**What we need**
A walk-in submersible exhibit: the front of a small research submersible at full size, with a working six-axis manipulator arm (grip included). Visitors sit or crouch inside, look out and pick up props from a mock seabed.

**Who it is for**
A maritime museum with its own small workshop. Staff repair it with hand tools, using parts that can be had from stock. We need one exhibit.

**Setting**
- Dry indoor gallery, level floor, open to school groups all day.
- The gallery supplies the seabed, signs and handrails that keep people out of the arm's sweep.
- From outside it must read as a real submersible. Fittings that visitors can't work may be dummies.

**Size and mass**
- At most 2.5 m wide, 2.7 m long and 2.25 m high, not counting the arm's working area.
- At most 520 kg.

**Cabin**
- Open at the back, with at least 1.1 m clear height.
- Floor carries 2,500 N of visitors.
- Round window with at least 750 mm of clear view.
- Whatever visitors can take hold of stands a 150 N pull.

**Arm**
- Payload 0.5 kg; props up to 150 mm across.
- Picks up at floor level, hand pointing straight down, anywhere from 0.6 to 1.3 m from the axis it turns on.
- Drops the prop into a container on the exhibit, in view of the window.
- Hand never faster than 250 mm/s.
- Stays where it is when power fails.

**Power and safety**
- One 120 V outlet with ground-fault protection; 540 W at most.
- A stop control within reach of the operator halts all motion but leaves the lights on.

---

**What the arm asks for**

The payload is small. The arm's own weight at full stretch is what loads it, so I start there. To pick up at floor level with the hand plumb, the wrist must stand one hand's length above the floor. I settle on an upper arm of 1,040 mm, a forearm of 820 mm and a hand of 620 mm from wrist to fingertips, with the shoulder 215 mm up. With the shoulder at its lower limit of 45° the plumb hand reaches 40 + 735 + 751 = 1,526 mm from the slew axis. With the elbow folded to 35° it comes in to about 480 mm. That covers the ring from 0.6 to 1.3 m.

Where should it stand? On the centreline it would serve both sides equally, but a link 180 mm wide would then cross the middle of the view. I put the slew axis 680 mm to starboard, 255 mm outside the window's edge, and 895 mm ahead of the bow. The price is a slew of 115°, from -3° to 112°. The cup for the props sits on a clear tray in front of the window, 1,133 mm from the slew axis at 109°, so it lies inside that range.

**Holding the hand out**

Hydraulic cylinders would look right, but they bring a pump, oil and hoses into a gallery full of children. I use 24 V electric drives throughout.

I estimate 12 kg for the upper arm, 8.2 for the forearm, 2.3 for the wrist and 3.9 for the claw. Stretched as far as the ranges allow, they and the payload load the shoulder with about 255 N m and the elbow with about 104 N m. A self-locking 30 N m worm gearmotor on the shoulder would need another 8.5:1. With a 20-tooth pinion on 06B chain that means a wheel of 170 teeth, over half a metre across. A screw actuator inside the upper arm does better:

- Shoulder: 4 kN on a 120 mm crank. The shortest lever is 94 mm, at the 45° limit where the load is also greatest: 4,000 × 0.094 = 376 N m.
- Elbow: 2.5 kN on an 80 mm crank, shortest lever 57 mm: 142 N m.

Both use 108 mm of a 120 mm stroke. A 300 N gas spring takes a further 32 N m off the shoulder at its low end.

The slew carries no weight in its turning direction, only a tipping moment of about 265 N m. Two 32010 taper bearings in a turned housing take that: at most 265 / 0.069 = 3.8 kN each, against a static rating of over 80 kN. The foot plate, 12 mm aluminium, stands on two rails by four M12 bolts. At 150 mm spacing the rear two see 265 / 0.15 / 2 = 0.9 kN each with the arm straight ahead, and about 1 kN at the worst angle. A worm gearmotor drives the spindle by chain, 45:20, for 30 × 2.25 = 67.5 N m before losses. A torque limiter slips at about 70 N m if somebody shoves the arm.

The wrist needs about 18 N m in pitch. A motor at the joint would be simplest, but 2.1 kg moved out by 568 mm costs the elbow 12 N m of its 38 in hand. So the gearmotor sits in the forearm and drives a 17-tooth sprocket by chain: 35 × 17/20 = 30 N m. Roll has a 6 N m planetary motor in line with the hand. In the claw a worm turns two toothed sectors at 30:1. At half efficiency, 0.9 × 30 × 0.5 / 2 = 6.75 N m per finger, or about 25 N at the tips. The tips open to about 236 mm, enough to clear a 150 mm prop, and the cup's mouth is 230 mm.

A self-locking screw has to be driven down as well as up, so motor current won't show a touch. Each actuator therefore hangs on a pin that measures its force.

**A hull you can crouch in**

The skid is 50 mm steel tube lying flat on the gallery floor. The hull is a rolled shell of 700 mm radius in 3 mm 5052 aluminium, with five ribs. In steel of that thickness the shell alone would add 64 kg and take an estimated 460 kg past 520. A moulded hull would need a mould for one piece. The fairing, hatch tower, pods, gas bottles and thruster are light dummies.

The cabin floor is 12 mm plywood over bearers, with a longest span of 475 mm. The full 2,500 N in a line at mid-span gives 2,500 × 475 / 4 / (986 × 12² / 6) = 12.5 N/mm². Birch plywood bears about 40 N/mm² along its face grain, so that is safe, though it will spring by some millimetres. The model only says plywood: the order must name birch, with the grain fore and aft.

The window is a bought acrylic dome. Sixteen M8 screws clamp its ring over steel spacers 33.5 mm long, so they squeeze the gasket from 3 to 2.5 mm and can't crush the acrylic.

A steel tube guard carries lamps and camera ahead of the bow. It weighs about 40 kg and hangs roughly 0.43 m in front of its lugs, so the lugs are 15 mm thick.

**Making one**

At one exhibit nothing earns a mould or a die. Plates are laser cut, some folded or rolled. Frames are sawn tube, welded. Shafts are turned and ground, and the wrist's blocks milled from 6061. Sintered PA12 takes the shapes that sheet can't: bottle and thruster ends, jaws and the hood over the slew chain. The cup and pod ends are spun. In wrist and claw the dowel holes are reamed through both pieces while they are screwed together, so their spacing always agrees. A spare must then be reamed to its mate.

**Leads, controls and putting it together**

A 22 mm trunk runs from the console through the hull's side to the arm. It hangs in a free loop over the slew and another over the shoulder. I want 3.5 × 22 = 77 mm of bend radius and estimate 81 mm at the worst slew angle, which is to be tested. The console holds joysticks, buttons, a monitor and all the control gear behind one door. The stop button drops a contactor in the motor supply, and the lamps are fed ahead of it.

Assembly runs skid, cabin floor and console, hull, bow with window, tray, guard, then the arm from its base outward. The claw comes last. Each shoulder and elbow sensor comes off by two screws. The slew sensor is reached from below, with the base unbolted. With power off, a 5 mm key through the upper arm's side winds either actuator back.

**Against the brief**

- Width 2,236 mm, length about 2,450 mm, height 2,010 mm, against 2,500, 2,700 and 2,250: met. The raised claw can reach about 2.3 m, so the ceiling over the sweep matters.
- Mass: 460 kg estimated; to be weighed.
- Clear height: 1,300 - 62 = 1,238 mm under the padded ribs on the centreline, and at least 1.1 m over the middle 780 mm of the width. Met there, missed along the round sides. Adults have to crouch or sit. Is 1.1 m over that middle strip enough for the museum? I need the answer before any hull plate is cut, as having it at the sides too would take a bigger, heavier hull.
- Open back: met, 974 mm wide at the floor and 1,238 mm high on the centreline, within the last rib.
- Floor load: met in birch, 12.5 of about 40 N/mm² with the visitors spread across the cabin's width.
- Clear view: missed from inside. The opening is 846 mm within the rubber trim, but the desk stands in front of its lowest part. Looking level, 1,258 - 538 = 720 mm of height stay free, and the monitor hides some more to starboard. The joysticks stand 100 mm higher than the desk. Before release the desk, with its door and main switch, must come down by at least 130 mm, 1,258 - 408 - 100 = 750 mm, and the monitor must move aside, clear of that view, to a place still to be worked out. The leads inside the console need a new course too: they run at up to 470 mm, and the joysticks and buttons would then reach down to 538 - 130 - 48 = 360 mm.
- 150 N pull: the monitor's stand bears it at about 80 N/mm², where its steel yields at 235. The sheet desk below, the monitor's own threads, the joysticks and whatever else is within reach are to be tested.
- Payload and pick-up ring: met on torque and geometry, over the open floor clear of the tray. Grip on real props to be tested.
- Container in view: met. From 0.7 m behind the bow, eyes 675 mm above the gallery floor see the cup's rim over the desk: 538 + 585 × (538 - 390) / 642 = 673 mm.
- Hand speed: not met by the drives alone. Slewing at 10°/s with 2.17 m of reach gives 0.38 m/s. The controller's program must hold it to 250 mm/s and keep the arm off hull, guard, tray and floor. That program is still to be written.
- Holding without power: met by worms and screws on five axes; the clutch in the wrist's pitch drive slips at 31 N m, against 18 of load. Roll relies on friction in its 600:1 gearbox; to be tested.
- Supply: motors at their limits, lamps and electronics take about 470 W, or some 540 W from the outlet at 88 % efficiency. That is right at the limit and must be measured; above 540 W, the actuator drivers' current limits must come down. The one plug has its own ground-fault interrupter.
- Stop control: met in the circuit and in reach, 117 mm from the port joystick; to be tried on the finished exhibit.
- Repair: drives and chains come off with hand tools. Whether the actuators, gearmotors, load pins and stop screws can be had from stock isn't shown; suppliers must confirm it before release.

One weak spot stays: the claw's leads brush its front plate as it rolls. An 8 mm braided polyester sleeve must still be added over their loop from clip to clip, to take the wear; staff replace it when it frays. The model still has the desk at its old height and the monitor in its old place, and it shows these leads bare.

design.py (build123d, millimetres) builds the pieces and their assembly, and ends with product, the parts list, where each made piece names the folder of its shop programs. Part 1 of 6:

FILE: design.py
"""Walk-in submersible exhibit with a six-axis electric manipulator. The bow plate's face is y = 0; +x is port."""

import math

from build123d import *


# ---- Threads
PITCH = {3: 0.5, 4: 0.7, 5: 0.8, 6: 1, 8: 1.25, 10: 1.5, 12: 1.75}
CLEAR = {3: 3.4, 4: 4.5, 5: 5.5, 6: 6.6, 8: 9, 10: 11, 12: 13.5}
RUN_OUT = 4  # pitches drilled below a blind thread
LEAD_IN = 0.5
SEAT_PRESS, SHAFT_PRESS = 0.02, 0.02  # interference of a bearing's outer ring, and of a taper bearing's cone (m6)
AXLE_PLAY = 0.02  # ground pins and shafts slide into their bearings by hand and are clamped from their ends
GRIND_RELIEF = 2  # the groove for the wheel before a shoulder
BUSH_PRESS, BUSH_PLAY, WRIST_PLAY = 0.04, 0.07, 0.1  # pressing a bush in closes its bore by 0.025 at most
WASHER_T = 1.6  # ISO 7089, sizes 6 and 8
# Self-clinching nuts: hole, diameter and height
CLINCH = {4: (5.4, 7.9, 2), 5: (6.4, 8.7, 2), 6: (8.7, 11, 4)}
# Rivet nuts: hole and length
RIVET_NUT = {6: (9, 15), 12: (16, 24)}
# ISO 7093: bore, diameter, thickness
WASHERS = {5: (5.3, 15, 1.2), 6: (6.4, 18, 1.6)}
CHAIN_PLAY = 3  # each way, in the slots that tension a chain
STOP_L, STOP_STROKE = 40, 0.7  # an M6 stop screw with a switch in its tip
HALL_L, HALL_GAP, HALL_REACH = 30, 2, 4.5  # an M5 Hall switch trips when the magnet is HALL_REACH off its axis

# ---- Skid
RAIL, RAIL_WALL = 50, 4
SKID_X, SKID_FRONT, SKID_BEND, SKID_JOINT = 900, -695, 75, -450
STERN = 1400
KEEL_X, HULL_BOLT_HOLE, HULL_WASHER = 530, 12, (24, 4)  # the hole takes up the error of two weldments
BEARER_Y, FLOOR_SCREW_X = (95, 440, 900), (-400, 400)
HULL_BOLT_Y = (108, 508, 908, 1308)
CORD_Y, CORD_TUBE, CORD_TUBE_L, CORD_TUBE_HOLE, CORD_HOLE = 265, (21.3, 2), 60, 21.5, 30  # the mains cord's way under the floor
FOOT_RAIL_X, FOOT_RAIL_WALL, FOOT_BOLT_Y, FOOT_NOTCH = (-795, -545), 6, (-1010, -860), 9
FOOT_X, FOOT_Y, FOOT_T = (-897, -505), (-1040, -728), 12
# Struts from the side rail to the hull: diameter, y of the foot, head
STRUTS = {"Main strut": (50, -225, (755, 90, 405)), "Side strut": (40, -110, (755, 215, 405))}
TUBE_WALL = 3
PAD, PAD_T, PAD_BOLTS, BRACE_LUG_T = (64, 112), 8, 84, 15  # each pair of pads is bolted together while it is tacked

# ---- Deck, truss and tray
DECK_RIM = [(0.5, -630), (788, -512, 130), (788, -220, 130), (0.5, -220)]
RIM_H, RIM_T, DECK_T, PANEL_T = 35, 6, 4, 6
PANEL_EDGE = [(0, -597, 300), (705, -490, 105), (705, -262, 105)]
PANEL_SCREW, RIM_SCREWS = (660, -375), [50 + 100 * k for k in range(9)]
BUMPER_H, BUMPER_T, BUMPER_END, DECK_SCREWS = 28, 3, -380, [(690, -492), (745, -430), (752, -350), (722, -280)]
TRAY_Z, TRAY_T = 275, 12
TRAY_EDGE = [(0, -748, 2000), (620, -645, 700), (900, -475, 140), (900, -260, 140), (680, -95, 300)]
TRUSS, TRUSS_WALL, CHORD = 20, 3, 25
CHORD_R, CHORD_Y, CHORD_HALF, CHORD_SCREWS = 2150, -703, 12.8, (-9, 0, 9)  # the last two in degrees
TRUSS_NODE, NODE_GAP, TRUSS_RUN = 246, 17, 185
TRAY_POST_D, TRAY_POST, END_POST = 18, (605, -360), (862, -425)
CUP_AT, CUP_TOP, CUP_FOOT, CUP_H, CUP_WALL, CUP_FLANGE, CUP_SCREWS = (392, -527), 234, 190, 99.5, 2, (238, 5), 108
SLEEVE_AT, SLEEVE_D, SLEEVE_WALL, SLEEVE_H = (-625, -345), 80, 3, 122

# ---- Hull
HULL_Z, BOW_R, SKIRT_X, BOW_T = 678, 760, 612, 6
BOLT_R, BOLT_ANGLES = 738, range(-36, 217, 18)
FLANGE_T, FLANGE_WIDTH = 10, 120
HULL_R, SKIN, BILGE, WALL_X, WALL_FOOT = 700, 3, 33, 557.5, 500
SHELL_Y = BOW_T + FLANGE_T
SHELL_L = STERN - SHELL_Y
RIB_Y, RIB_T, RIB_DEPTH, RIB_HOLE, RIB_ANGLES = (77, 350, 690, 1210, 1394), 6, 67, 30.3, range(-24, 205, 12)
TIE_R, TIE_D, TIE_ANGLES = 656, 30, (0, 36, 60, 120, 144, 180)
TRIM_CROWN, TRIM_LEG, TRIM_WALL, PORT_TRIM = 8, 8, 3, (2, 13)  # padded edging on the ribs, and round the viewport
WALL_HOLE_Y, WALL_HOLE_Z, WALL_HOLE_D = 170, 130, 50
FAIRING_Y, FAIRING_TOP, FAIRING_X, FAIRING_FOOT, FAIRING_SLOPE, SHOULDER_R = 170, 1440, 752, 1005, 5, 110
FLOOR_T, FLOOR_X = 12, 493
PORT_Z, PORT_R = 835, 425
SEAT_R, SEAT_T, SEAT_SLOPE = 505, 25, 30
RING_R, RING_T, RING_BORE, GASKET_T, RING_SCREW_R, RING_SCREWS = 474, 6, 430, 3, 449, 16
GASKET_SET, RING_SPACER, RING_SPACER_HOLE = 2.5, (14, 2.5), 14.5  # the spacers leave the gasket squeezed by a sixth
PANE_GASKET_T, PANE_SEAT = 3, 7.4  # squeezed by a fifth
DOME_R, DOME_H, DOME_T, DOME_BLEND, DOME_HOLE = 412, 260, 6, 14, 16
TOWER_Y, TOWER_R, TOWER_T, TOWER_FOOT, TOWER_TOP, TOWER_RIM, LID_H = 950, 345, 2, 1400, 1910, 20, 42
LIGHT_Z, LIGHTS, LIGHT_D, LIGHT_BORE, LIGHT_NECK, LIGHT_OUT = 1735, 8, 195, 130, 142, 22
NECK_L, PANE_D, PANE_T, BEZEL_T, BEZEL_SCREW_R = 17, 150, 5, 3, 86
HINGE_X, HINGE_Y, HINGE_T, HINGE_BARS, HINGE_BAR_D, HINGE_FOOT = 132, 565, 10, (1868, 1965), 16, 1835
POD_X, POD_Z, POD_R, POD_T, POD_Y, SADDLE_Y = 762, 232, 180, 2, (400, 1200), (560, 1040)
PIPE_D, PIPE_WALL, SPIGOT = 160, 4, 15
BOTTLE_AT, BOTTLE_Z, BOTTLE_CAP, STRAP_Z = (900, 330), (595, 1075), 90, (615, 660, 920)
STRAP_W, STRAP_T, STRAP_BOSS = 20, 3, 15
BOTTLE_BRACKET_W, BRACKET_T = 50, 5

# ---- Guard
GUARD_D, GUARD_X, GUARD_Y, GUARD_Z, GUARD_BEND = 60, 1088, -735, 1527, 90
GUARD_DROP_Y, KNEE_Y, KNEE_Z, KNEE_TAIL = -190, 80, 1330, 45
BRACE_D, UPPER_END, LOWER_END, LOWER_START = 50, (600, 1274), (748, 1006), 52
POST_AT, POST_TOP, POST_FOOT, POST_FOOT_T = (992, -400), 1490, (150, 115), 6
LOOP_D, LOOP_KNEE = 28, 762
STAY_X, STAY_END = (215, 29), (-300, 1497)
MAST_X, MAST_D, MAST_H, CAP_T = 1008, 20, 400, 8
LAMP_LEAD_D, BUNDLE_R = 8, 10  # the leads of lamps and camera lie two by two
SKID_CLIP_X, SKID_CLIP = (680, 790), (2 * BUNDLE_R, 2, 15, 18)  # a P-clip's bore, thickness, width, and the bundle's place beside the screw
POST_TIE_Z, SIDE_TIE_Y, TOP_TIE_X, LAMP_TIE_X = (280, 560, 950, 1330), -560, 844, (382, 260, -280, -520, -740)
SPLICE_X, SPLICE_BOX, SPLICE_FLOOR, SPLICE_GLANDS = 25, (60, 36, 40), 4, ((1, 26, 16), (-1, 11, 30))  # each gland: side, height, length
THRUSTER_Y, THRUSTER_Z, BODY_X, NOSE_L, TAIL_L, BAND_X, NOSE_BAND = -225, 1385, (-150, 170), 155, 140, 133, (42, 58)
SHROUD_D, SHROUD_WALL, SHROUD_L, VANE_T = 250, 5, 140, 6
CAMERA_X, CAMERA_Y, CAMERA_D, CAMERA_H, CAMERA_DOME, CAMERA_BOX = 515, -835, 132, 88, 46, (160, 50, 90)
LAMP_X, LAMP_DROP, LAMP_D, LAMP_CAN, LAMP_TILT, LAMP_TOE = 905, 105, 126, 92, 38, {1: -24, -1: 12}
YOKE_W, YOKE_T = 25, 3
LENS, EMITTER_D, EMITTER_R = (110, 4), 26, 33

# ---- Console and control gear
CONSOLE_X, CONSOLE_Y, CONSOLE_TOP, CONSOLE_FOOT, CONSOLE_LIP, DOOR = 450, (115, 420), 538, 36, 30, (740, 320, 290)
SILL_Y, SILL_Z, SILL_LEG, SILL_SCREW_X = 20, 404, 34, (-350, 0, 350)
GEAR_RISE, DIN_Y, DIN_X, BOARD_AT, BOARD, BOARD_T, STANDOFF = 18, (265, 352), (-375, 155), (280, 265), (220, 150), 1.6, 10
BOARD_HOLES = [(x, y) for x in (-105, 0, 105) for y in (-70, 70)]
STICK_AT, STICK_SCREWS, BUTTON_AT, STOP_AT, KEY_AT = [(-150, 320), (190, 320)], 46, [(x, 370) for x in (-70, -10, 50, 110)], (300, 360), (390, 360)
GLAND_AT, PLUG_AT, MAIN_SWITCH_AT, STRIP_X = (-415, CORD_Y), (-1020, 700), (-422, 420), 10
# Each cable's place in the entry plates at the console's ends: aft, up, diameter
STARBOARD_WAYS = {"trunk": (0, 0, 22), "motor": (16, -8, 7), "sensor": (-16, -8, 4), "earth": (0, 17, 3), "stop 1": (14, 10, 2.5), "stop 2": (-14, 10, 2.5)}
PORT_WAYS = {"camera": (10, -6, 8), "port lamp": (-10, -6, 8), "starboard lamp": (0, 10, 8), "video": (13, 9, 6)}
EARTH_AT, BACK_EARTH, DOOR_EARTH, RIB_EARTH, LUG_BARREL = (-420, 350), (-422, 260), (-280, 400), (-525, 200), (15, 2.5)
LEAD_HOLE_AT, LEAD_HOLE_D = (-395, 170), 20
STAND_T, STAND_SCREWS, STAND_BACKING = 6, [(x, y) for x in (25, 85) for y in (-35, 35)], (-440, -270, 190, 400)
MONITOR_AT, MONITOR_TURN, MONITOR, VESA = (-385, 250), 35, (300, 240, 45), 75  # VESA 75
# Units on the rail: width, depth, height
GEAR = {"Mains terminal": (24, 72, 50), "Breaker": (36, 90, 72), "Motor supply": (86, 125, 128), "Camera supply": (23, 90, 100), "Safety relay": (23, 99, 112),
        "Contactor": (45, 77, 95), "Fuse block": (64, 72, 60), "Actuator driver": (72, 90, 58), "Terminal strip": (260, 48, 47)}

# ---- Arm: the pose, in degrees. Each link has x along it, y to port and z to its back
SLEW_AT, SHOULDER_AHEAD, SHOULDER_Z = (-680, -895), 40, 215
UPPER_L, FORE_L = 1040, 820
SLEW, LIFT, ELBOW, FLEX, ROLL = 18, 74, 88, 70, 10
LIFT_RANGE, ELBOW_RANGE, FLEX_RANGE, SLEW_RANGE, ROLL_RANGE, CLAW_SWING = (45, 100), (35, 120), (0, 120), (-3, 112), (-90, 90), 27  # the slew reaches from the seabed to the cup

# ---- Slew base; heights from the floor
TAPER, TAPER_RACE = (50, 80, 20), (74, 63)  # 32010
HOUSING_D, HOUSING_Z, HOUSING_FLANGE, HOUSING_SCREW_R, HOUSING_WAIST = 104, (41, 130), (140, 10), 61, 72  # the mouth lies below the heads of the housing's screws
SPINDLE_BORE, SPINDLE_FLANGE, SPINDLE_SCREW_R, SPINDLE_SEAT, SPINDLE_PILOT = 30, (100, 142, 152), 40, 58, 40
NUT_H, COVER_H, COVER_T, COVER_BORE, COVER_SCREW_R, SPINDLE_NOSE = 11, 19, 3, 81, 46, (14, 4)
LINK, ROLLER, SPROCKET_T, CHAIN_W = 9.525, 6.35, 5, 13.5  # ISO 606 06B-1
ROLLER_SEAT_R, ROLLER_SEAT_ANGLE, SPROCKET_TIP = 3.21, 135, 2  # ISO 606: the seat spans this angle less 90 / teeth; the tips' height over the pitch circle
PINION_TEETH, SLEW_TEETH, SLEW_CENTRES, PITCH_TEETH = 20, 45, 125, 17
CLUTCH_D, CLUTCH_L, CLUTCH_SEAT, CLUTCH_SCREW_Z = 50, 35, (36, 13), 7  # friction torque limiter; the seat is its sprocket's diameter and height
OUTPUT_D, OUTPUT_L, KEY, KEYWAY_TO = 16, 37, 5, 10.3  # of both worm gear motors; keyway DIN 6885
SLEW_BOX, WORM_MOTOR, MOUNT_Z, MOUNT_T, MOUNT_POSTS = (70, 52, 56), (54, 125), 122, 6, [(x, y) for x in (-75, 75) for y in (-58, 30)]  # the box: width, square of its screws, height
TURRET_T, TURRET_R, CHEEK_X, CHEEK_Y, CHEEK_T = 10, 97, (-73, 67), 62, 8
TRUNK_LUG_AT, TRUNK_LUG_Y, TRUNK_LUG_T, TRUNK_LUG_FOOT, TRUNK_LEAN = (130, 188), -2, 6, (62, 92), 45  # its screw; the trunk leans back toward the shoulder's hub
DOG_R, DOG_D, DOG_L, SLEW_STOP_Z, SLEW_STOP_T = 83, 12, 30, 141, 15
SLEW_STOP_FOOT, SLEW_STOP_HEAD, SLEW_STOP_LEDGE, SLEW_STOP_SCREWS = (-38, -4), (-26, -12), 3, (-30, -12)  # from the tip of the stop screw
# The guard round chain, sprockets, dog and stops, about the slew axis; the turret plate is its lid
HOOD_GAP, HOOD_SEAM, HOOD_X, HOOD_END, HOOD_H, HOOD_DOME, HOOD_WALL, HOOD_FLOOR_T = 2, 0.6, 88, 168, 20, (30, 32), 3, 2
HOOD_EAR, HOOD_EAR_T, HOOD_EAR_Y, HOOD_EAR_ANGLE, HOOD_WAY, HOOD_WAY_Y = 8, 4, (90, 152), -55, 5, 62
FOOT_CLIP_AT, FOOT_CLIP_YAW = (-520, -745), 75  # the trunk leaves to port, so that its loop swings clear of the foot plate

# ---- Shoulder and elbow
SHOULDER_BEARING, ELBOW_BEARING = (25, 47, 12), (20, 42, 12)  # 6005, 6004
HUB_Y, HUB_OVER, HUB_SCREW_Y, BOSS_D, BOSS_T, BOSS_SCREW_R, BOSS_DOWEL, AXLE_HOLE = 72, 15, 30, 76, 15, 31, (6, 16), 34
AXLE_Y, AXLE_HEAD, AXLE_GROOVE = 84, (6, 4), 8  # the head: so much wider than the pin, and its height
SENSOR_SCREW_R, SENSOR_TURN, SENSOR_ROOM, MAGNET_HEAD = 16, 135, 16, (10, 5)
SHOULDER_CRANK, CRANK_ANGLE, ELBOW_CRANK, ELBOW_CRANK_ANGLE, CRANK_PIN_D, EYE_W = 120, 162, 80, 200, 20, 20
LOAD_PIN_D, LOAD_PIN_HEAD, KEEPER = 10, (16, 14), (22, 12, 3)  # the keeper: its screw's distance, width and thickness
WIND_AT, WIND_HOLE, WIND_KEY = (40, 8.5), 11, 5  # an actuator's socket for winding by hand, from its pin
ANCHOR_X, ANCHOR_Z, ANCHOR_PINS, ANCHOR_T, PRONG = (545, 615), -5, (505, 655), 20, 12
SPRING_EAR, SPRING_Y, SPRING_JOURNAL, SLEEVE_FLANGE, PIN_HEAD_D = (420, 100), 98.5, (9.96, 13), 22, 28

# ---- Upper arm
UPPER_Y, PLATE = 90, 3
UPPER_FRONT, UPPER_BACK = [(48, -58), (135, -85), (900, -55)], 75
UPPER_SPACERS, SPACER, BACK_X = (380, 790), 16, (365, 805)
TRUNK_CLIP, WRIST_CLIP = (22, 2, 15, 19), (9, 1, 10, 10)  # P-clips: bore, thickness, width, and the cable's place beside the screw
TRUNK_YAW = 20  # of the clip in the upper arm, so that the trunk's loop bows away from the actuator
FRONT_TRIM = (120, 8, 2)  # length, leg and wall
GUARD_PLATE_X, GUARD_SCREWS, GUARD_CLIPS = (865, 970), (885, 915), [(x, 66) for x in (897, 928)]

# ---- Forearm
FORE_Y, WRIST_Y, FORE_TAPER = 62, 47, (330, 695)
FORE_TOP, FORE_BOTTOM, FORE_TAIL = [(-90, 100), (330, 100), (FORE_L - 8, 34)], -32, FORE_L - 20
DOUBLER_T, LUG_AT, LUG_T = 5, (-55, 38), 20
BELLY_X, BELLY_SPACERS = (70, FORE_L - 100), (88, 560)
PITCH_MOTOR_AT, PITCH_BOX, BRIDGE_X = (252, 35), (76, 62, 76), (16, 48)
FORE_CLIPS, FORE_CLIP_D, LEAD_CLIP_D, CLIP_BASE = [(130, 5), (305, 0), (480, -20), (680, -30)], 17, 10, (12.5, 3)
BELLY_GLAND_AT = (620, 5)
WEAR_PAD_X, WEAR_PAD, WEAR_PAD_SCREWS = FORE_L - 48, (24, 84), [(0, y) for y in (-24, 24)]
EAR_T, EAR_R, EAR_SCREWS, WRIST_PIN_D = 8, 22, (-90, -50), 12
PITCH_STOP_AT, PITCH_STOP_T, PITCH_STOP_X, PITCH_DOG = (-35.5, 17), 15, (-100, -50, -40), (12, 24, 10)  # the dog: inner and outer radius, thickness
WRIST_BUSH = (16, 22, 3)

# ---- Wrist; x from the pitch axis
FLAT = 0.5  # on the shafts of the roll and claw motors, for their set screws
HEAD_Y, BLOCK_Y, BLOCK_Z, HEAD_END, HEAD_WINDOW = 27.5, 35, 25, 70, (28, 50, 18)
HEAD_NOSE, MOTOR_RECESS = (-21, 18), (22, 34, 5)  # the recess: pilot, pocket and the web between
PITCH_HUB, PITCH_THRUST, DRIVE_R, DRIVE_DOWEL = (40, 6), (18, 16.3), 14, (6, 24)  # the wrist's sprocket is screwed and dowelled to the head
WRIST_CLIP_AT, CLIP_SPACER_L = (56, -15), 19
BAR_X, BAR_Y, BAR_Z, BAR_FACE_Y, MOTOR_BLOCK_X, BEARING_BLOCK_X = (70, 92), 45, 30, 40, (140, 165), (188, 231)
ROLL_MOTOR, ROLL_BEARING, ROLL_HEAD, ROLL_STUB = (36, 100), (20, 32, 7), (24, 184.5), (12, 173)  # 6804 with C3 clearance
ROLL_SEAT_PRESS, ROLL_RELIEF = 0.01, 1.1  # the thin outer rings are pressed lightly, and the shaft slides in the inner ones
COUPLING_D, COUPLING_X, COUPLING_HUB, ROLL_OUTPUT = 30, (149, 184), 11, (8, 20)
ROLL_STOP_R, ROLL_OVERRUN, SMALL_DOWEL, DOWEL_L = 20, 4, 4, 12  # the stop pins meet so many degrees past the end switches
SIDE_T, SIDE_Z, SIDE_DOWEL, SIDE_THREAD, FACE_THREAD = 4, 20, 5, 8, 7
SIDE_SCREWS, SIDE_DOWELS = ([(x, z) for x in row for z in (-13, 13)] for row in ((76, 146, 207), (86, 158, 216)))
COLLAR_X, COLLAR_T, COLLAR_Y, COLLAR_Z, COLLAR_SCREW_Y = (237, 270), 16, 38, (-34, 20), 29
FACE_SCREWS = {"head": [(x, y) for x in (2, 20) for y in (-21, 21)], "block": [(x, y) for x in (199, 224) for y in (-24, 24)]}
SHIELD_X, SHIELD_Z, SHIELD_Y, SHIELD_SCREWS, MAGNET_R = (32, 200), 42, 60, [(104, 8), (176, -8)], 27

# ---- Claw; x from the pitch axis
CLAW_EDGE = [(289, 46, 3), (256, 48, 6), (256, 72, 12), (293, 103, 6), (418, 96, 6)]
CLAW_Z, CLAW_T, EAR_BOLT, PIVOT, FOOT_BOLT = 35, 3, (277, 66), (354, 78), 407
YOKE_X, YOKE_Y, FLANGE_SCREWS, CLAW_MOTOR_SCREWS = (286, 299), 77, [(y, -22) for y in (-18, 18)], [(y, z) for y in (-11, 11) for z in (14, 28)]
MODULE, WHEEL_TEETH, STARTS, SECTOR_TEETH, SECTOR_T, BACKLASH = 2, 60, 2, 10, 10, 0.4
WORM_D = 2 * PIVOT[1] - MODULE * WHEEL_TEETH
WORM_X, WORM_HUB, WORM_JOURNAL, WORM_FOOT_X = (336, 372), (20, 324), (8, 394), (384, 416)
PIVOT_D, PIVOT_SPIGOT, FINGER_HUB_D, FINGER_T, JAW_T = 12, (9, 2.8), 18, 5, 28
YOKE_DOWELS, FOOT_DOWELS = [(291, -56), (291, 56)], [(390, -5), (390, 5)]
CLAW_CLIP_X, LEAD_CLIP_X, LEAD_LOOP = 282, 224, (276, -110, 22)
FINGER_SCREWS, JAW_SCREWS, MAGNET_AT = [(-12, -22), (16, -20)], [(52, 13), (74, 19)], (34, 8)
FINGER_EDGE = [(-24, 14, 14), (-24, -34, 8), (26, -32, 10), (40, -6, 10), (87, 4, 2), (80, 36, 2)]
JAW_EDGE = [(90, -1, 4), (133, 9, 25), (170, 41, 60), (208, 52, 60), (258, 40, 8), (266, 64, 12), (206, 98, 45), (79, 46, 4)]
JAW_TONGUE = [(42, 0), (96, 2), (86, 44), (42, 24)]
JAW_WALL, JAW_SOLID, JAW_VENTS = 3.5, 108, [(20, -8.5), (34, 8.5)]  # hollow beyond its root, with two holes for the powder


# ---- Drawing helpers

UP, DOWN, PORT, STARBOARD, AFT, AHEAD = (0, 0, 1), (0, 0, -1), (1, 0, 0), (-1, 0, 0), (0, 1, 0), (0, -1, 0)
PX, NX, PY, NY, PZ, NZ = PORT, STARBOARD, AFT, AHEAD, UP, DOWN
SIDES = (1, -1)
ON = (Align.CENTER, Align.CENTER, Align.MIN)


def polar(r, angle, x=0, y=0):
    return x + r * math.cos(math.radians(angle)), y + r * math.sin(math.radians(angle))


def circle_of(r, count, start=0, x=0, y=0):
    return [polar(r, start + 360 * k / count, x, y) for k in range(count)]


def tan(angle):
    return math.tan(math.radians(angle))


def square_of(size):
    return [(x * size / 2, y * size / 2) for x in SIDES for y in SIDES]


def corners(points, closed=False):
    """Lines and arcs through corners: (x, y), (x, y, radius) or (Vector, radius)."""
    rows = [(p[0], p[1]) if isinstance(p[0], Vector) else (Vector(p[0], p[1]), p[2] if len(p) > 2 else 0) for p in points]
    turns = []
    for k, (p, r) in enumerate(rows):
        if not r or not closed and k in (0, len(rows) - 1):
            turns.append((p, None, p))
            continue
        a, b = (rows[k - 1][0] - p).normalized(), (rows[(k + 1) % len(rows)][0] - p).normalized()
        half = math.radians(a.get_angle(b)) / 2
        turns.append((p + a * (r / math.tan(half)), p + (a + b).normalized() * (r / math.sin(half) - r), p + b * (r / math.tan(half))))
    edges = []
    for k, (start, middle, end) in enumerate(turns):
        if middle is not None:
            edges.append(Edge.make_three_point_arc(start, middle, end))
        if (closed or k < len(turns) - 1) and ((after := turns[(k + 1) % len(turns)][0]) - end).length > 1e-6:
            edges.append(Edge.make_line(end, after))
    return edges


def outline(points):
    """A face in XY through corners with their radii."""
    turn = sum(a[0] * b[1] - a[1] * b[0] for a, b in zip(points, [*points[1:], points[0]]))
    return Face(Wire(corners(points if turn > 0 else points[::-1], True)))


def rectangle(x0, x1, y0, y1, r=0):
    return outline([(x0, y0, r), (x1, y0, r), (x1, y1, r), (x0, y1, r)])


def mirrored(half):
    """Corners on the +x side, continued on the -x side."""
    return [*half, *((-p[0], *p[1:]) for p in half[::-1] if p[0])]


def beside(line, offset):
    """The corners of a line that runs so far to the left of the given one."""
    spots = [Vector(p[0], p[1]) for p in line]
    ways = [(b - a).normalized() for a, b in zip(spots, spots[1:])]
    out = []
    for p, row, a, b in zip(spots, line, [ways[0], *ways], [*ways, ways[-1]]):
        q = p + Vector(-a.Y - b.Y, a.X + b.X) * (offset / (1 + a.dot(b)))
        out.append((q.X, q.Y, row[2] - math.copysign(1, a.cross(b).Z) * offset if len(row) > 2 and row[2] else 0))
    return out


def strip(line, thickness):
    """The section of a folded sheet, from its middle line."""
    return outline(beside(line, thickness / 2) + beside(line, -thickness / 2)[::-1])


def spin_profile(points):
    """The half section of a turned piece, from (diameter, z)."""
    return Plane.XZ * outline([(p[0] / 2, *p[1:]) for p in points])


def pose(origin, z=UP, x=None):
    return Location(Plane(origin, z_dir=z) if x is None else Plane(origin, x, z))


def facing(y, x=0, z=0):
    """For a piece drawn in the elevation: its XY lies in XZ at y, and its Z runs toward -y."""
    return pose((x, y, z), NY, PX)


def across(x, y=0, z=0):
    """For a piece drawn in YZ: its Z runs toward +x."""
    return pose((x, y, z), PX, PY)


# ---- Features; each works on the piece that is being built

def holes(d, spots):
    with Locations(*(p[:2] for p in spots)):
        Cylinder(d / 2, 4000, mode=Mode.SUBTRACT)


def drilled(d, depth, way, spots):
    with Locations(*(pose(p, way) for p in spots)):
        Cylinder(d / 2, depth, align=ON, mode=Mode.SUBTRACT)


def tapped(m, depth, way, spots):
    """Blind threads, with the tap drill's hole below them."""
    core, floor = round(m - PITCH[m] + 0.01, 1), depth + RUN_OUT * PITCH[m]
    with Locations(*(pose(p, way) for p in spots)):
        add(Solid.revolve(spin_profile([(0, 0), (m, 0), (m, depth), (core, depth), (core, floor), (0, floor + 0.3 * core)]), 360, Axis.Z), mode=Mode.SUBTRACT)


def reamed(d, depth, way, spots):
    """Blind dowel holes, with the drill's hole below them."""
    core, floor = d - 0.2, depth + 0.5
    with Locations(*(pose(p, way) for p in spots)):
        add(Solid.revolve(spin_profile([(0, 0), (d, 0), (d, depth), (core, depth), (core, floor), (0, floor + 0.3 * core)]), 360, Axis.Z), mode=Mode.SUBTRACT)


def rod(d, length, at=(0, 0, 0), way=UP):
    with Locations(pose(at, way)):
        Cylinder(d / 2, length, align=ON)


def block(x0, x1, y0, y1, z0, z1, r=0, mode=Mode.ADD):
    extrude(Pos(0, 0, z0) * rectangle(x0, x1, y0, y1, r), z1 - z0, UP, mode=mode)


def pipe(d, wall, length, z=0):
    with BuildSketch(Plane.XY.offset(z)) as section:
        Circle(d / 2)
        Circle(d / 2 - wall, mode=Mode.SUBTRACT)
    extrude(section.sketch, length)


def box_section(w, h, wall):
    return Face(rectangle(-w / 2, w / 2, -h / 2, h / 2, wall).outer_wire(), [rectangle(-w / 2 + wall, w / 2 - wall, -h / 2 + wall, h / 2 - wall).outer_wire()])


def ring_section(d, wall):
    return Face(Wire.make_circle(d / 2), [Wire.make_circle(d / 2 - wall)])


def swept(section, run, x=None):
    sweep(pose(run[0].position_at(0), run[0].tangent_at(0), x) * section, Wire(run))


def mitre(z, angle, keep):
    """A saw cut through the axis at z that rises with x."""
    split(bisect_by=Plane((0, 0, z), z_dir=(-tan(angle), 0, 1)), keep=keep)


def notch(radius, angle):
    """The seat for a tube whose axis crosses X at the origin, at that angle."""
    with Locations(Rot(0, angle - 90, 0)):
        Cylinder(radius, 400, mode=Mode.SUBTRACT)


# ---- Figures that follow from the sizes

SHELL_MID = HULL_R - SKIN / 2
BILGE_AT = polar(SHELL_MID, -BILGE, 0, HULL_Z)
WALL_LINE = [(WALL_FOOT, RAIL + SKIN / 2), (WALL_X, RAIL + SKIN / 2, 6), (WALL_X, BILGE_AT[1] - (BILGE_AT[0] - WALL_X) / tan(BILGE), 6), BILGE_AT]
FAIRING_EAVE = FAIRING_TOP - FAIRING_X * tan(FAIRING_SLOPE)
FAIRING_LINE = mirrored([(math.sqrt(HULL_R ** 2 - (FAIRING_FOOT - SKIN / 2 - HULL_Z) ** 2), FAIRING_FOOT), (FAIRING_X, FAIRING_FOOT, 6), (FAIRING_X, FAIRING_EAVE, SHOULDER_R), (0, FAIRING_TOP, 6)])
DECK_Z, FLOOR_Z, FOOT_Z, TRAY_TOP = RAIL + RIM_H, RAIL + FLOOR_T, RAIL + FOOT_T, TRAY_Z + TRAY_T
RIM_RUN = Wire(corners(DECK_RIM))
RIM_SEATS = [pose(RIM_RUN @ (s / RIM_RUN.length), (RIM_RUN % (s / RIM_RUN.length)).cross(Vector(UP))) * Pos(0, 0, RIM_T / 2) for s in RIM_SCREWS]  # on its outer face
BUMPER_LINE = beside([*DECK_RIM[:2], (DECK_RIM[1][0], BUMPER_END)], -(RIM_T + BUMPER_T) / 2)
CHORD_RUN = [Edge.make_three_point_arc(*((*polar(CHORD_R, a - 90, 0, CHORD_Y + CHORD_R), 0) for a in (-CHORD_HALF, 0, CHORD_HALF)))]
CHORD_SPOTS = [polar(CHORD_R, a - 90, 0, CHORD_Y + CHORD_R) for a in CHORD_SCREWS]
TRUSS_RISE = TRAY_Z - CHORD - RAIL - TRUSS
TRUSS_LEAN = math.degrees(math.atan2(TRUSS_RUN, TRUSS_RISE))
TRAY_SPOTS = [*CHORD_SPOTS, *((s * x, y) for x, y in (TRAY_POST, END_POST) for s in SIDES)]
DECK_SPOTS, PANEL_SPOTS = ([(s * x, y) for x, y in spots for s in SIDES] for spots in (DECK_SCREWS, [PANEL_SCREW]))
SKID_RUN = corners(mirrored([(SKID_X, SKID_JOINT), (SKID_X, SKID_FRONT, SKID_BEND)]))
KNEE = Vector(GUARD_X, KNEE_Y, KNEE_Z)
LEG = (KNEE - Vector(GUARD_X, GUARD_DROP_Y, GUARD_Z)).normalized()
GUARD_HALF = [KNEE + LEG * KNEE_TAIL, Vector(GUARD_X, GUARD_DROP_Y, GUARD_Z), Vector(GUARD_X, GUARD_Y, GUARD_Z)]
GUARD_RUN = corners([(p, GUARD_BEND) for p in GUARD_HALF + [Vector(-p.X, p.Y, p.Z) for p in GUARD_HALF[::-1]]])
UPPER_TIP, LOWER_TIP = Vector(UPPER_END[0], KNEE_Y, UPPER_END[1]), Vector(LOWER_END[0], KNEE_Y, LOWER_END[1])
FORK = KNEE + (UPPER_TIP - KNEE).normalized() * LOWER_START
STAY_ROOT, STAY_TIP = Vector(STAY_X[0], GUARD_Y, GUARD_Z), Vector(STAY_X[1], *STAY_END)
# Notched tubes: diameter, where the axes cross, far end, the mate's direction and diameter, where the saw cuts
NOTCHED = {"Upper brace": (GUARD_D, KNEE, UPPER_TIP, LEG, GUARD_D, 11), "Lower brace": (BRACE_D, FORK, LOWER_TIP, KNEE - UPPER_TIP, GUARD_D, 17),
           "Nose stay": (BRACE_D, STAY_ROOT, STAY_TIP, Vector(PX), GUARD_D, 17)}
NOTCH_GAP = 0.02
STAY_SKEW = 90 - (STAY_ROOT - STAY_TIP).get_angle(Vector(PX))
LOOP_TOP = KNEE_Z - 62
LOOP_WAY = Vector(POST_AT[0] - GUARD_X, POST_AT[1] - KNEE_Y, 0).normalized()
LOOP_RUN = corners([(Vector(GUARD_X, KNEE_Y, LOOP_TOP), 0), (Vector(GUARD_X, KNEE_Y, LOOP_KNEE), 2 * LOOP_D), (Vector(*POST_AT, LOOP_KNEE) - LOOP_WAY * (GUARD_D / 2), 0)])
POST_FOOT_LINE = [(POST_FOOT_T / 2, RAIL - 4), (POST_FOOT_T / 2, POST_FOOT_T / 2, 11), (POST_FOOT[1], POST_FOOT_T / 2)]
POST_BOLT_Y, POST_BOLT_Z = [POST_AT[1] + y for y in (48, 72, 96)], 30
STRAP_OUT = PIPE_D / 2 + STRAP_T + STRAP_BOSS
BOTTLE_WEB = BOTTLE_AT[0] - STRAP_OUT - BRACKET_T / 2
BOTTLE_BENDS = [Vector(BOTTLE_WEB, z - HULL_Z) for z in (STRAP_Z[0] - 35, STRAP_Z[2] + 35)]
BOTTLE_LINE = [(v.X * HULL_R / v.length, HULL_Z + v.Y * HULL_R / v.length) for v in BOTTLE_BENDS]  # both legs stand square on the skin
BOTTLE_LINE[1:1] = [(v.X, HULL_Z + v.Y, 9) for v in BOTTLE_BENDS]
YOKE_LINE = mirrored([((LAMP_CAN + YOKE_T) / 2, -LAMP_DROP - 14), ((LAMP_CAN + YOKE_T) / 2, -YOKE_T / 2, 7)])
HINGE_LEG = TOWER_Y - math.sqrt(TOWER_R ** 2 - (HINGE_X - 4) ** 2)
HINGE_LINE = mirrored([(HINGE_X - 2, HINGE_LEG), (HINGE_X - 2, HINGE_Y - 18, 7)])
CONSOLE_Z = FLOOR_Z + SKIN
CONSOLE_LINE = [(CONSOLE_Y[0] - CONSOLE_FOOT, CONSOLE_Z + SKIN / 2), (CONSOLE_Y[0], CONSOLE_Z + SKIN / 2, 5), (CONSOLE_Y[0], CONSOLE_TOP - SKIN / 2, 5), (CONSOLE_Y[1], CONSOLE_TOP - SKIN / 2, 5),
                (CONSOLE_Y[1], CONSOLE_TOP - CONSOLE_LIP)]
SILL_LINE = [(CONSOLE_Y[0] - SKIN, SILL_Z - SILL_LEG), (CONSOLE_Y[0] - SKIN, SILL_Z, 5), (SILL_Y, SILL_Z)]
SILL_SCREWS = [(x, SILL_Z - SILL_LEG + 12) for x in SILL_SCREW_X]
BACK_LINE = [(CONSOLE_Y[1], CONSOLE_TOP - CONSOLE_LIP), (CONSOLE_Y[1], CONSOLE_Z + SKIN / 2, 5), (CONSOLE_Y[1] + CONSOLE_FOOT, CONSOLE_Z + SKIN / 2)]
DOOR_SCREWS = [(x * (DOOR[0] / 2 + 12), DOOR[2] + z * (DOOR[1] / 2 + 12)) for x in SIDES for z in SIDES]
GEAR_Z, GEAR_HALF = CONSOLE_Z + GEAR_RISE, CONSOLE_X - SKIN - 0.5
GEAR_LINE = [(CONSOLE_Y[0] - CONSOLE_FOOT, FLOOR_Z + SKIN / 2), (CONSOLE_Y[0] + 20, FLOOR_Z + SKIN / 2, 5), (CONSOLE_Y[0] + 20 + GEAR_RISE, GEAR_Z - SKIN / 2, 5),
             (CONSOLE_Y[1] - 20 - GEAR_RISE, GEAR_Z - SKIN / 2, 5), (CONSOLE_Y[1] - 20, FLOOR_Z + SKIN / 2, 5), (CONSOLE_Y[1] + CONSOLE_FOOT, FLOOR_Z + SKIN / 2)]
DIN_SCREW_X = (DIN_X[0] + 20, DIN_X[1] - 20)
DIN_SCREWS = [(x, y) for y in DIN_Y for x in DIN_SCREW_X]
MONITOR_Z = MONITOR[1] / 2 + 30
MONITOR_LINE = [(100, STAND_T / 2), (-STAND_T / 2, STAND_T / 2, 11), (-STAND_T / 2, MONITOR_Z + 55)]
MONITOR_FEET = [tuple(Vector(MONITOR_AT) + Vector(v).rotate(Axis.Z, MONITOR_TURN))[:2] for v in STAND_SCREWS]
SLEW_SPROCKET_Z, TURRET_Z = SPINDLE_FLANGE[1] - SPROCKET_T, SPINDLE_FLANGE[2] + TURRET_T
LOW_BEARING_Z = HOUSING_Z[0]  # flush with the mouth: with the cover off, the nut stands free for a hook spanner
SPINDLE_END, COVER_Z = LOW_BEARING_Z - NUT_H - 2, HOUSING_Z[0] - COVER_H
HOOD_R, HOOD_Z = TURRET_R + HOOD_GAP, MOUNT_Z + MOUNT_T + HOOD_FLOOR_T
ROLL_SHAFT_D, SPRING_SEAT_Y, SPRING_END_Y = ROLL_BEARING[0] - AXLE_PLAY, SPRING_Y - SPRING_JOURNAL[1] / 2, SPRING_Y + SPRING_JOURNAL[1] / 2
HORN, HEEL_PIN = polar(SHOULDER_CRANK, CRANK_ANGLE), polar(ELBOW_CRANK, ELBOW_CRANK_ANGLE)
UPPER_IN, FORE_IN = UPPER_Y - PLATE, FORE_Y - PLATE
FRONT_LINE = beside([UPPER_FRONT[0], (*UPPER_FRONT[1], 8), UPPER_FRONT[2]], PLATE / 2 + 0.5)
TOP_LINE = beside([FORE_TOP[0], (*FORE_TOP[1], 7), FORE_TOP[2]], PLATE / 2)
FORE_PLAN = [(-130, FORE_Y - PLATE / 2), (FORE_TAPER[0], FORE_Y - PLATE / 2, 5), (FORE_TAPER[1], WRIST_Y - PLATE / 2, 5), (FORE_TAIL, WRIST_Y - PLATE / 2)]
FORE_SKEW = math.degrees(math.atan2(FORE_Y - WRIST_Y, FORE_TAPER[1] - FORE_TAPER[0]))
RED_LINE = mirrored([(UPPER_IN - PLATE / 2, 30), (UPPER_IN - PLATE / 2, -PLATE / 2, 5)])
RED_SCREW_Z = 19
HEEL_SCREWS = [(-70, 82), (-95, 45)]
LUG_SCREWS = [(LUG_AT[0] + s * 13, LUG_AT[1]) for s in SIDES]
WORM_LEAD = math.pi * MODULE * STARTS
WORM_ANGLE = math.degrees(math.atan(MODULE * STARTS / WORM_D))
SECTOR_AIM = CLAW_SWING / 2 - 90
CHAIN_Y, WRIST_PIN_HALF = HEAD_Y + PITCH_HUB[1] + SPROCKET_T / 2, WRIST_Y + EAR_T - 1
BOSS_DOWELS, SENSOR_SCREWS = circle_of(BOSS_SCREW_R, 2, SENSOR_TURN - 90), circle_of(BOSS_SCREW_R, 2, SENSOR_TURN)
DRIVE_DOWELS, DRIVE_SCREWS = circle_of(DRIVE_R, 2, 45), circle_of(DRIVE_R, 2, 135)


def fore_half(x):
    """Half the width inside the forearm."""
    return FORE_IN - (min(max(x, FORE_TAPER[0]), FORE_TAPER[1]) - FORE_TAPER[0]) * tan(FORE_SKEW)


def under_top(x, y=0):
    """On the inner face of the forearm's top: Z points into the arm, and X toward the wrist."""
    (kx, kz), (ex, ez) = FORE_TOP[1:]
    slope = (ez - kz) / (ex - kx) if x > kx else 0
    return pose((x, y, kz + slope * (x - kx)), (slope, 0, -1), (1, 0, slope))


def pitch_radius(teeth):
    return LINK / 2 / math.sin(math.pi / teeth)


def strut_run(name):
    """Length and lean of a strut."""
    _, y, head = STRUTS[name]
    way = Vector(head) - Vector(SKID_X, y, RAIL)
    return way.length, way.get_angle(Vector(UP))


def notch_of(name):
    """Diameter, length, the mate's radius, the angle between them and the place of the saw cut."""
    d, start, end, mate, mate_d, reach = NOTCHED[name]
    angle = (end - start).get_angle(mate)
    return d, (end - start).length, mate_d / 2 + NOTCH_GAP, min(angle, 180 - angle), reach


# ---- Skid

def rail(length, spots=()):
    """Square tube along Z, with holes for rivet nuts in its +Y wall at these lengths."""
    with BuildPart() as p:
        extrude(box_section(RAIL, RAIL, RAIL_WALL), length)
        if spots:
            drilled(RIVET_NUT[6][0], RAIL_WALL, NY, [(0, RAIL / 2, z) for z in spots])
    return p.part


def make_skid_bow():
    with BuildPart() as p:
        swept(ring_section(RAIL, RAIL_WALL), SKID_RUN)
        drilled(4, RAIL / 2, AHEAD, [(x, SKID_FRONT + RAIL / 2, 0) for x in SKID_CLIP_X])
    return p.part


def make_side_rail():
    with BuildPart() as p:
        extrude(box_section(RAIL, RAIL, RAIL_WALL), STERN - SKID_JOINT)
        drilled(RIVET_NUT[6][0], RAIL_WALL, PX, [(-RAIL / 2, POST_BOLT_Z - RAIL / 2, y - SKID_JOINT) for y in POST_BOLT_Y])
    return p.part


def make_cross_rail():
    return rail(2 * SKID_X - RAIL)


def make_keel_rail():
    with BuildPart() as p:
        add(rail(STERN - SKID_JOINT - 2 * RAIL, [y - SKID_JOINT - RAIL for y in HULL_BOLT_Y]))
        drilled(CORD_TUBE_HOLE, RAIL, PX, [(-RAIL / 2, 0, CORD_Y - SKID_JOINT - RAIL)])
    return p.part


def make_cord_tube():
    with BuildPart() as p:
        pipe(*CORD_TUBE, CORD_TUBE_L, -CORD_TUBE_L / 2)
    return p.part


def make_floor_bearer():
    return rail(2 * KEEL_X - RAIL, [x + KEEL_X - RAIL / 2 for x in FLOOR_SCREW_X])


def make_foot_rail():
    with BuildPart() as p:
        extrude(Plane.YZ.offset(RAIL / 2 - FOOT_NOTCH) * box_section(RAIL, RAIL, FOOT_RAIL_WALL), SKID_FRONT - FOOT_Y[0] - RAIL / 2 + FOOT_NOTCH)
        notch(RAIL / 2 + NOTCH_GAP, 90)
        drilled(RIVET_NUT[12][0], FOOT_RAIL_WALL, NY, [(SKID_FRONT - y, RAIL / 2, 0) for y in FOOT_BOLT_Y])
    return p.part

def strut(name):
    length, lean = strut_run(name)
    with BuildPart() as p:
        pipe(STRUTS[name][0], TUBE_WALL, length + 120, -60)
        mitre(0, lean, Keep.TOP)
        mitre(length, lean, Keep.BOTTOM)
    return p.part


def make_main_strut():
    return strut("Main strut")


def make_side_strut():
    return strut("Side strut")


def pad(hole):
    with BuildPart() as p:
        block(-PAD[0] / 2, PAD[0] / 2, -PAD[1] / 2, PAD[1] / 2, 0, PAD_T, 4)
        if hole:
            holes(hole, [(0, s * PAD_BOLTS / 2) for s in SIDES])
    return p.part


def make_strut_plate():
    return pad(8)


def make_brace_plate():
    return pad(CLEAR[8])


def make_lug_pad():
    return pad(CLEAR[8])


# ---- Deck, truss and tray

def rim_holes(d, start, depth):
    with Locations(*(seat * Pos(0, 0, start) for seat in RIM_SEATS)):
        Cylinder(d / 2, depth, align=ON, mode=Mode.SUBTRACT)


def make_deck_rim():
    with BuildPart() as p:
        extrude(strip(DECK_RIM, RIM_T), RIM_H / 2, both=True)
        rim_holes(6, -RIM_T - 1, RIM_T + 1)
    return p.part


def make_deck_plate():
    with BuildPart() as p:
        extrude(outline(mirrored([(0, DECK_RIM[0][1]), *DECK_RIM[1:3]])), DECK_T)
        holes(CLINCH[6][0], PANEL_SPOTS + DECK_SPOTS)
    return p.part


def make_deck_panel():
    with BuildPart() as p:
        extrude(outline(mirrored(PANEL_EDGE)), PANEL_T)
        holes(CLEAR[6], PANEL_SPOTS)
        holes(TRAY_POST_D + 10, [(s * TRAY_POST[0], TRAY_POST[1]) for s in SIDES])
    return p.part


def make_bumper():
    with BuildPart() as p:
        extrude(strip(BUMPER_LINE, BUMPER_T), BUMPER_H / 2, both=True)
        rim_holes(CLEAR[6], -1, BUMPER_T + 1)
    return p.part


def make_top_chord():
    with BuildPart() as p:
        swept(box_section(CHORD, CHORD, TRUSS_WALL), CHORD_RUN, UP)
        drilled(RIVET_NUT[6][0], TRUSS_WALL, DOWN, [(x, y, CHORD / 2) for x, y in CHORD_SPOTS])
    return p.part


def make_bottom_chord():
    with BuildPart() as p:
        extrude(box_section(TRUSS, TRUSS, TRUSS_WALL), 2 * (TRUSS_NODE + 2 * NODE_GAP))
    return p.part


def make_diagonal():
    length = math.hypot(TRUSS_RUN, TRUSS_RISE)
    with BuildPart() as p:
        extrude(Pos(0, 0, -30) * box_section(TRUSS, TRUSS, TRUSS_WALL), length + 60)
        mitre(0, TRUSS_LEAN, Keep.TOP)
        mitre(length, TRUSS_LEAN, Keep.BOTTOM)
    return p.part


def tray_post(foot):
    length = TRAY_Z - foot
    with BuildPart() as p:
        rod(TRAY_POST_D, length)
        tapped(6, 14, DOWN, [(0, 0, length)])
    return p.part


def make_tray_post():
    return tray_post(DECK_Z + DECK_T)


def make_end_post():
    return tray_post(RAIL)


def make_tray():
    with BuildPart() as p:
        extrude(outline(mirrored(TRAY_EDGE)), TRAY_T)
        holes(8, TRAY_SPOTS)
        holes(CLEAR[5], circle_of(CUP_SCREWS, 6, 30, *CUP_AT))
    return p.part


CUP_LINE = [(0, CUP_WALL), (CUP_FOOT / 2 - CUP_WALL, CUP_WALL, 6), (CUP_TOP / 2 - CUP_WALL, CUP_H)]


def make_cup():
    with BuildPart() as p:
        revolve(Plane.XZ * outline(CUP_LINE + beside(CUP_LINE, -CUP_WALL)[::-1]), Axis.Z)
    return p.part


def make_cup_flange():
    with BuildPart() as p:
        rod(*CUP_FLANGE)
        holes(CLEAR[5], circle_of(CUP_SCREWS, 6, 30))
    return p.part


def make_sleeve():
    with BuildPart() as p:
        pipe(SLEEVE_D, SLEEVE_WALL, SLEEVE_H)
        drilled(6, SLEEVE_WALL + 1, PY, [(0, -SLEEVE_D / 2, SLEEVE_H - 20)])
    return p.part


# ---- Hull; plates are drawn in the elevation

def bow_shape(inset=0):
    """The round bow with its skirt."""
    r, x, low = BOW_R - inset, SKIRT_X - inset, RAIL + inset / 2
    z = HULL_Z - math.sqrt(r * r - x * x)
    return Face(Wire([*corners([(-x, z), (-x, low), (x, low), (x, z)]), Edge.make_three_point_arc((x, z), (0, HULL_Z + r), (-x, z))]))


def hull_shape(inset=0):
    """The section of the skin, so far inside its outer face."""
    wall = beside([(WALL_X, 0), *WALL_LINE[2:]], inset - SKIN / 2)
    left = [(-x, z, r) for x, z, r in wall]
    return Face(Wire([*corners([*left[::-1], *wall]), Edge.make_three_point_arc(wall[-1][:2], (0, HULL_Z + HULL_R - inset), left[-1][:2])]))


BOLT_SPOTS = [polar(BOLT_R, a, 0, HULL_Z) for a in BOLT_ANGLES]
RING_SPOTS = circle_of(RING_SCREW_R, RING_SCREWS)


def make_bow_plate():
    with BuildPart() as p:
        extrude(bow_shape(), BOW_T, UP)
        holes(2 * PORT_R, [(0, PORT_Z)])
        holes(CLEAR[10], BOLT_SPOTS)
        holes(CLEAR[8], [(x, PORT_Z + z) for x, z in RING_SPOTS])
    return p.part


def make_bow_flange():
    with BuildPart() as p:
        extrude(bow_shape(), FLANGE_T, UP)
        extrude(bow_shape(FLANGE_WIDTH), FLANGE_T, UP, mode=Mode.SUBTRACT)
        holes(CLEAR[10], BOLT_SPOTS)
    return p.part


def make_hull_shell():
    with BuildPart() as p:
        pipe(2 * HULL_R, SKIN, SHELL_L)
        extrude(outline([(0, 0), polar(3 * HULL_R, -BILGE), polar(3 * HULL_R, 180 + BILGE)]), SHELL_L, mode=Mode.SUBTRACT)
    return p.part


def make_hull_wall():
    with BuildPart() as p:
        extrude(strip(WALL_LINE, SKIN), SHELL_L)
        drilled(HULL_BOLT_HOLE, SKIN, PY, [(KEEL_X, RAIL, STERN - y) for y in HULL_BOLT_Y])
        drilled(WALL_HOLE_D, SKIN, PX, [(WALL_X - SKIN / 2, WALL_HOLE_Z, z) for z in (WALL_HOLE_Y - SHELL_Y, STERN - WALL_HOLE_Y)])
    return p.part


def make_hull_washer():
    with BuildPart() as p:
        rod(*HULL_WASHER)
        holes(CLEAR[6], [(0, 0)])
    return p.part


def make_rib():
    with BuildPart() as p:
        extrude(hull_shape(SKIN), RIB_T, UP)
        extrude(outline(mirrored([(WALL_X, 0), (WALL_X, RAIL + 15), (WALL_X - 12, RAIL + SKIN)])), RIB_T, mode=Mode.SUBTRACT)
        holes(2 * (HULL_R - SKIN - RIB_DEPTH), [(0, HULL_Z)])
        block(-WALL_FOOT + 5, WALL_FOOT - 5, 0, HULL_Z, 0, RIB_T, mode=Mode.SUBTRACT)
        holes(RIB_HOLE, [polar(TIE_R, a, 0, HULL_Z) for a in RIB_ANGLES])
        holes(CLEAR[5], [RIB_EARTH])
    return p.part


def make_tie():
    with BuildPart() as p:
        pipe(TIE_D, TUBE_WALL, SHELL_L)
    return p.part


def make_fairing():
    with BuildPart() as p:
        extrude(strip(FAIRING_LINE, SKIN), STERN - FAIRING_Y)
        drilled(2 * TOWER_R + 0.3, 100, PY, [(0, TOWER_FOOT - 20, STERN - TOWER_Y)])
    return p.part


def make_fairing_end():
    inside = beside(FAIRING_LINE, SKIN / 2)
    with BuildPart() as p:
        extrude(outline([(0, FAIRING_FOOT + SKIN / 2), *inside[1:-1]]), SKIN)
        holes(2 * HULL_R, [(0, HULL_Z)])
    return p.part


def lug(tip, way):
    """A gusset from the back of a pad to the skin."""
    side = Vector(-way.Y, way.X)
    back = tip + way * PAD_T
    with BuildPart() as p:
        spots = [back + side * 28, back - side * 28, back + way * 260 - side * 45, back + way * 260 + side * 45]
        extrude(outline([(v.X, v.Y) for v in spots]), BRACE_LUG_T)
        extrude(hull_shape(), BRACE_LUG_T, UP, mode=Mode.SUBTRACT)
    return p.part


def flat_way(start, end):
    return Vector(end.X - start.X, end.Z - start.Z).normalized()


def make_upper_lug():
    way = flat_way(KNEE, UPPER_TIP)
    return lug(Vector(UPPER_END) + way * PAD_T, way)


def make_lower_lug():
    way = flat_way(FORK, LOWER_TIP)
    return lug(Vector(LOWER_END) + way * PAD_T, way)


def make_strut_lug():
    x, _, z = STRUTS["Main strut"][2]
    z, rise = z + 2 * PAD_T, 150
    with BuildPart() as p:
        extrude(outline([(WALL_X, z), (x + 28, z), (x + 28, z + 10), (x - 75, z + rise), (WALL_X, z + rise)]), PAD_T)
        extrude(hull_shape(), PAD_T, UP, mode=Mode.SUBTRACT)
    return p.part


def make_floor():
    with BuildPart() as p:
        block(-FLOOR_X, FLOOR_X, SHELL_Y + 4, STERN, 0, FLOOR_T, 6)
        holes(8, [(x, y) for x in FLOOR_SCREW_X for y in BEARER_Y])
        holes(CORD_HOLE, [GLAND_AT])
    return p.part


def make_port_seat():
    with BuildPart() as p:
        revolve(spin_profile([(2 * PORT_R, 0), (2 * SEAT_R, 0), (2 * (SEAT_R - SEAT_T * tan(SEAT_SLOPE)), SEAT_T), (2 * PORT_R, SEAT_T)]), Axis.Z)
        holes(RING_SPACER_HOLE, RING_SPOTS)
    return p.part


def port_ring(bore, thickness, hole):
    with BuildPart() as p:
        pipe(2 * RING_R, RING_R - bore, thickness)
        holes(hole, RING_SPOTS)
    return p.part


def make_gasket():
    return port_ring(PORT_R, GASKET_T, RING_SPACER_HOLE)


def make_port_ring():
    return port_ring(RING_BORE, RING_T, CLEAR[8])


def make_ring_spacer():
    with BuildPart() as p:
        pipe(*RING_SPACER, SEAT_T + GASKET_SET + DOME_T)
    return p.part


def dome_line(offset, rim):
    """The half section of the dome, so far outside its inner face."""
    ball = (DOME_R ** 2 + DOME_H ** 2) / 2 / DOME_H
    centre = Vector(0, 0, DOME_H - ball)
    blend = Vector(math.sqrt((ball + DOME_BLEND) ** 2 - (DOME_BLEND - centre.Z) ** 2), 0, DOME_BLEND)
    out = (blend - centre).normalized()
    foot, joint = blend + Vector(DOWN) * (DOME_BLEND - offset), centre + out * (ball + offset)
    return [Edge.make_three_point_arc(centre + Vector(UP) * (ball + offset), centre + (out + Vector(UP)).normalized() * (ball + offset), joint),
            Edge.make_three_point_arc(joint, blend - (out + Vector(UP)).normalized() * (DOME_BLEND - offset), foot), Edge.make_line(foot, (rim, 0, offset))]


def dome():
    ends = [Edge.make_line((0, 0, DOME_H), (0, 0, DOME_H + DOME_T)), Edge.make_line((RING_R, 0, 0), (RING_R, 0, DOME_T))]
    with BuildPart() as p:
        revolve(Face(Wire([*dome_line(0, RING_R), *dome_line(DOME_T, RING_R), *ends])), Axis.Z)
        holes(DOME_HOLE, RING_SPOTS)
    return p.part


# ---- Tower

SEAM = 0.1  # degrees that a rolled tube stays open for its weld
LIGHT_ANGLES = [360 / LIGHTS * (k + 0.5) for k in range(LIGHTS)]


def rolled_tube(radius, thickness, length):
    with BuildPart() as p:
        pipe(2 * radius, thickness, length)
        extrude(outline([(0, 0), *(polar(2 * radius, s * SEAM / 2) for s in SIDES)]), length, mode=Mode.SUBTRACT)
    return p.part


def make_tower():
    with BuildPart() as p:
        add(rolled_tube(TOWER_R, TOWER_T, TOWER_TOP - TOWER_FOOT))
        for a in LIGHT_ANGLES:
            drilled(LIGHT_NECK + 0.3, TOWER_R + 1, (*polar(1, a), 0), [(0, 0, LIGHT_Z - TOWER_FOOT)])
    return p.part


def make_tower_rim():
    with BuildPart() as p:
        revolve(Plane.XZ * Pos(TOWER_R + TOWER_RIM / 2, 0) * box_section(TOWER_RIM, TOWER_RIM, TRUSS_WALL), Axis.Z, 360 - SEAM)
    return p.part
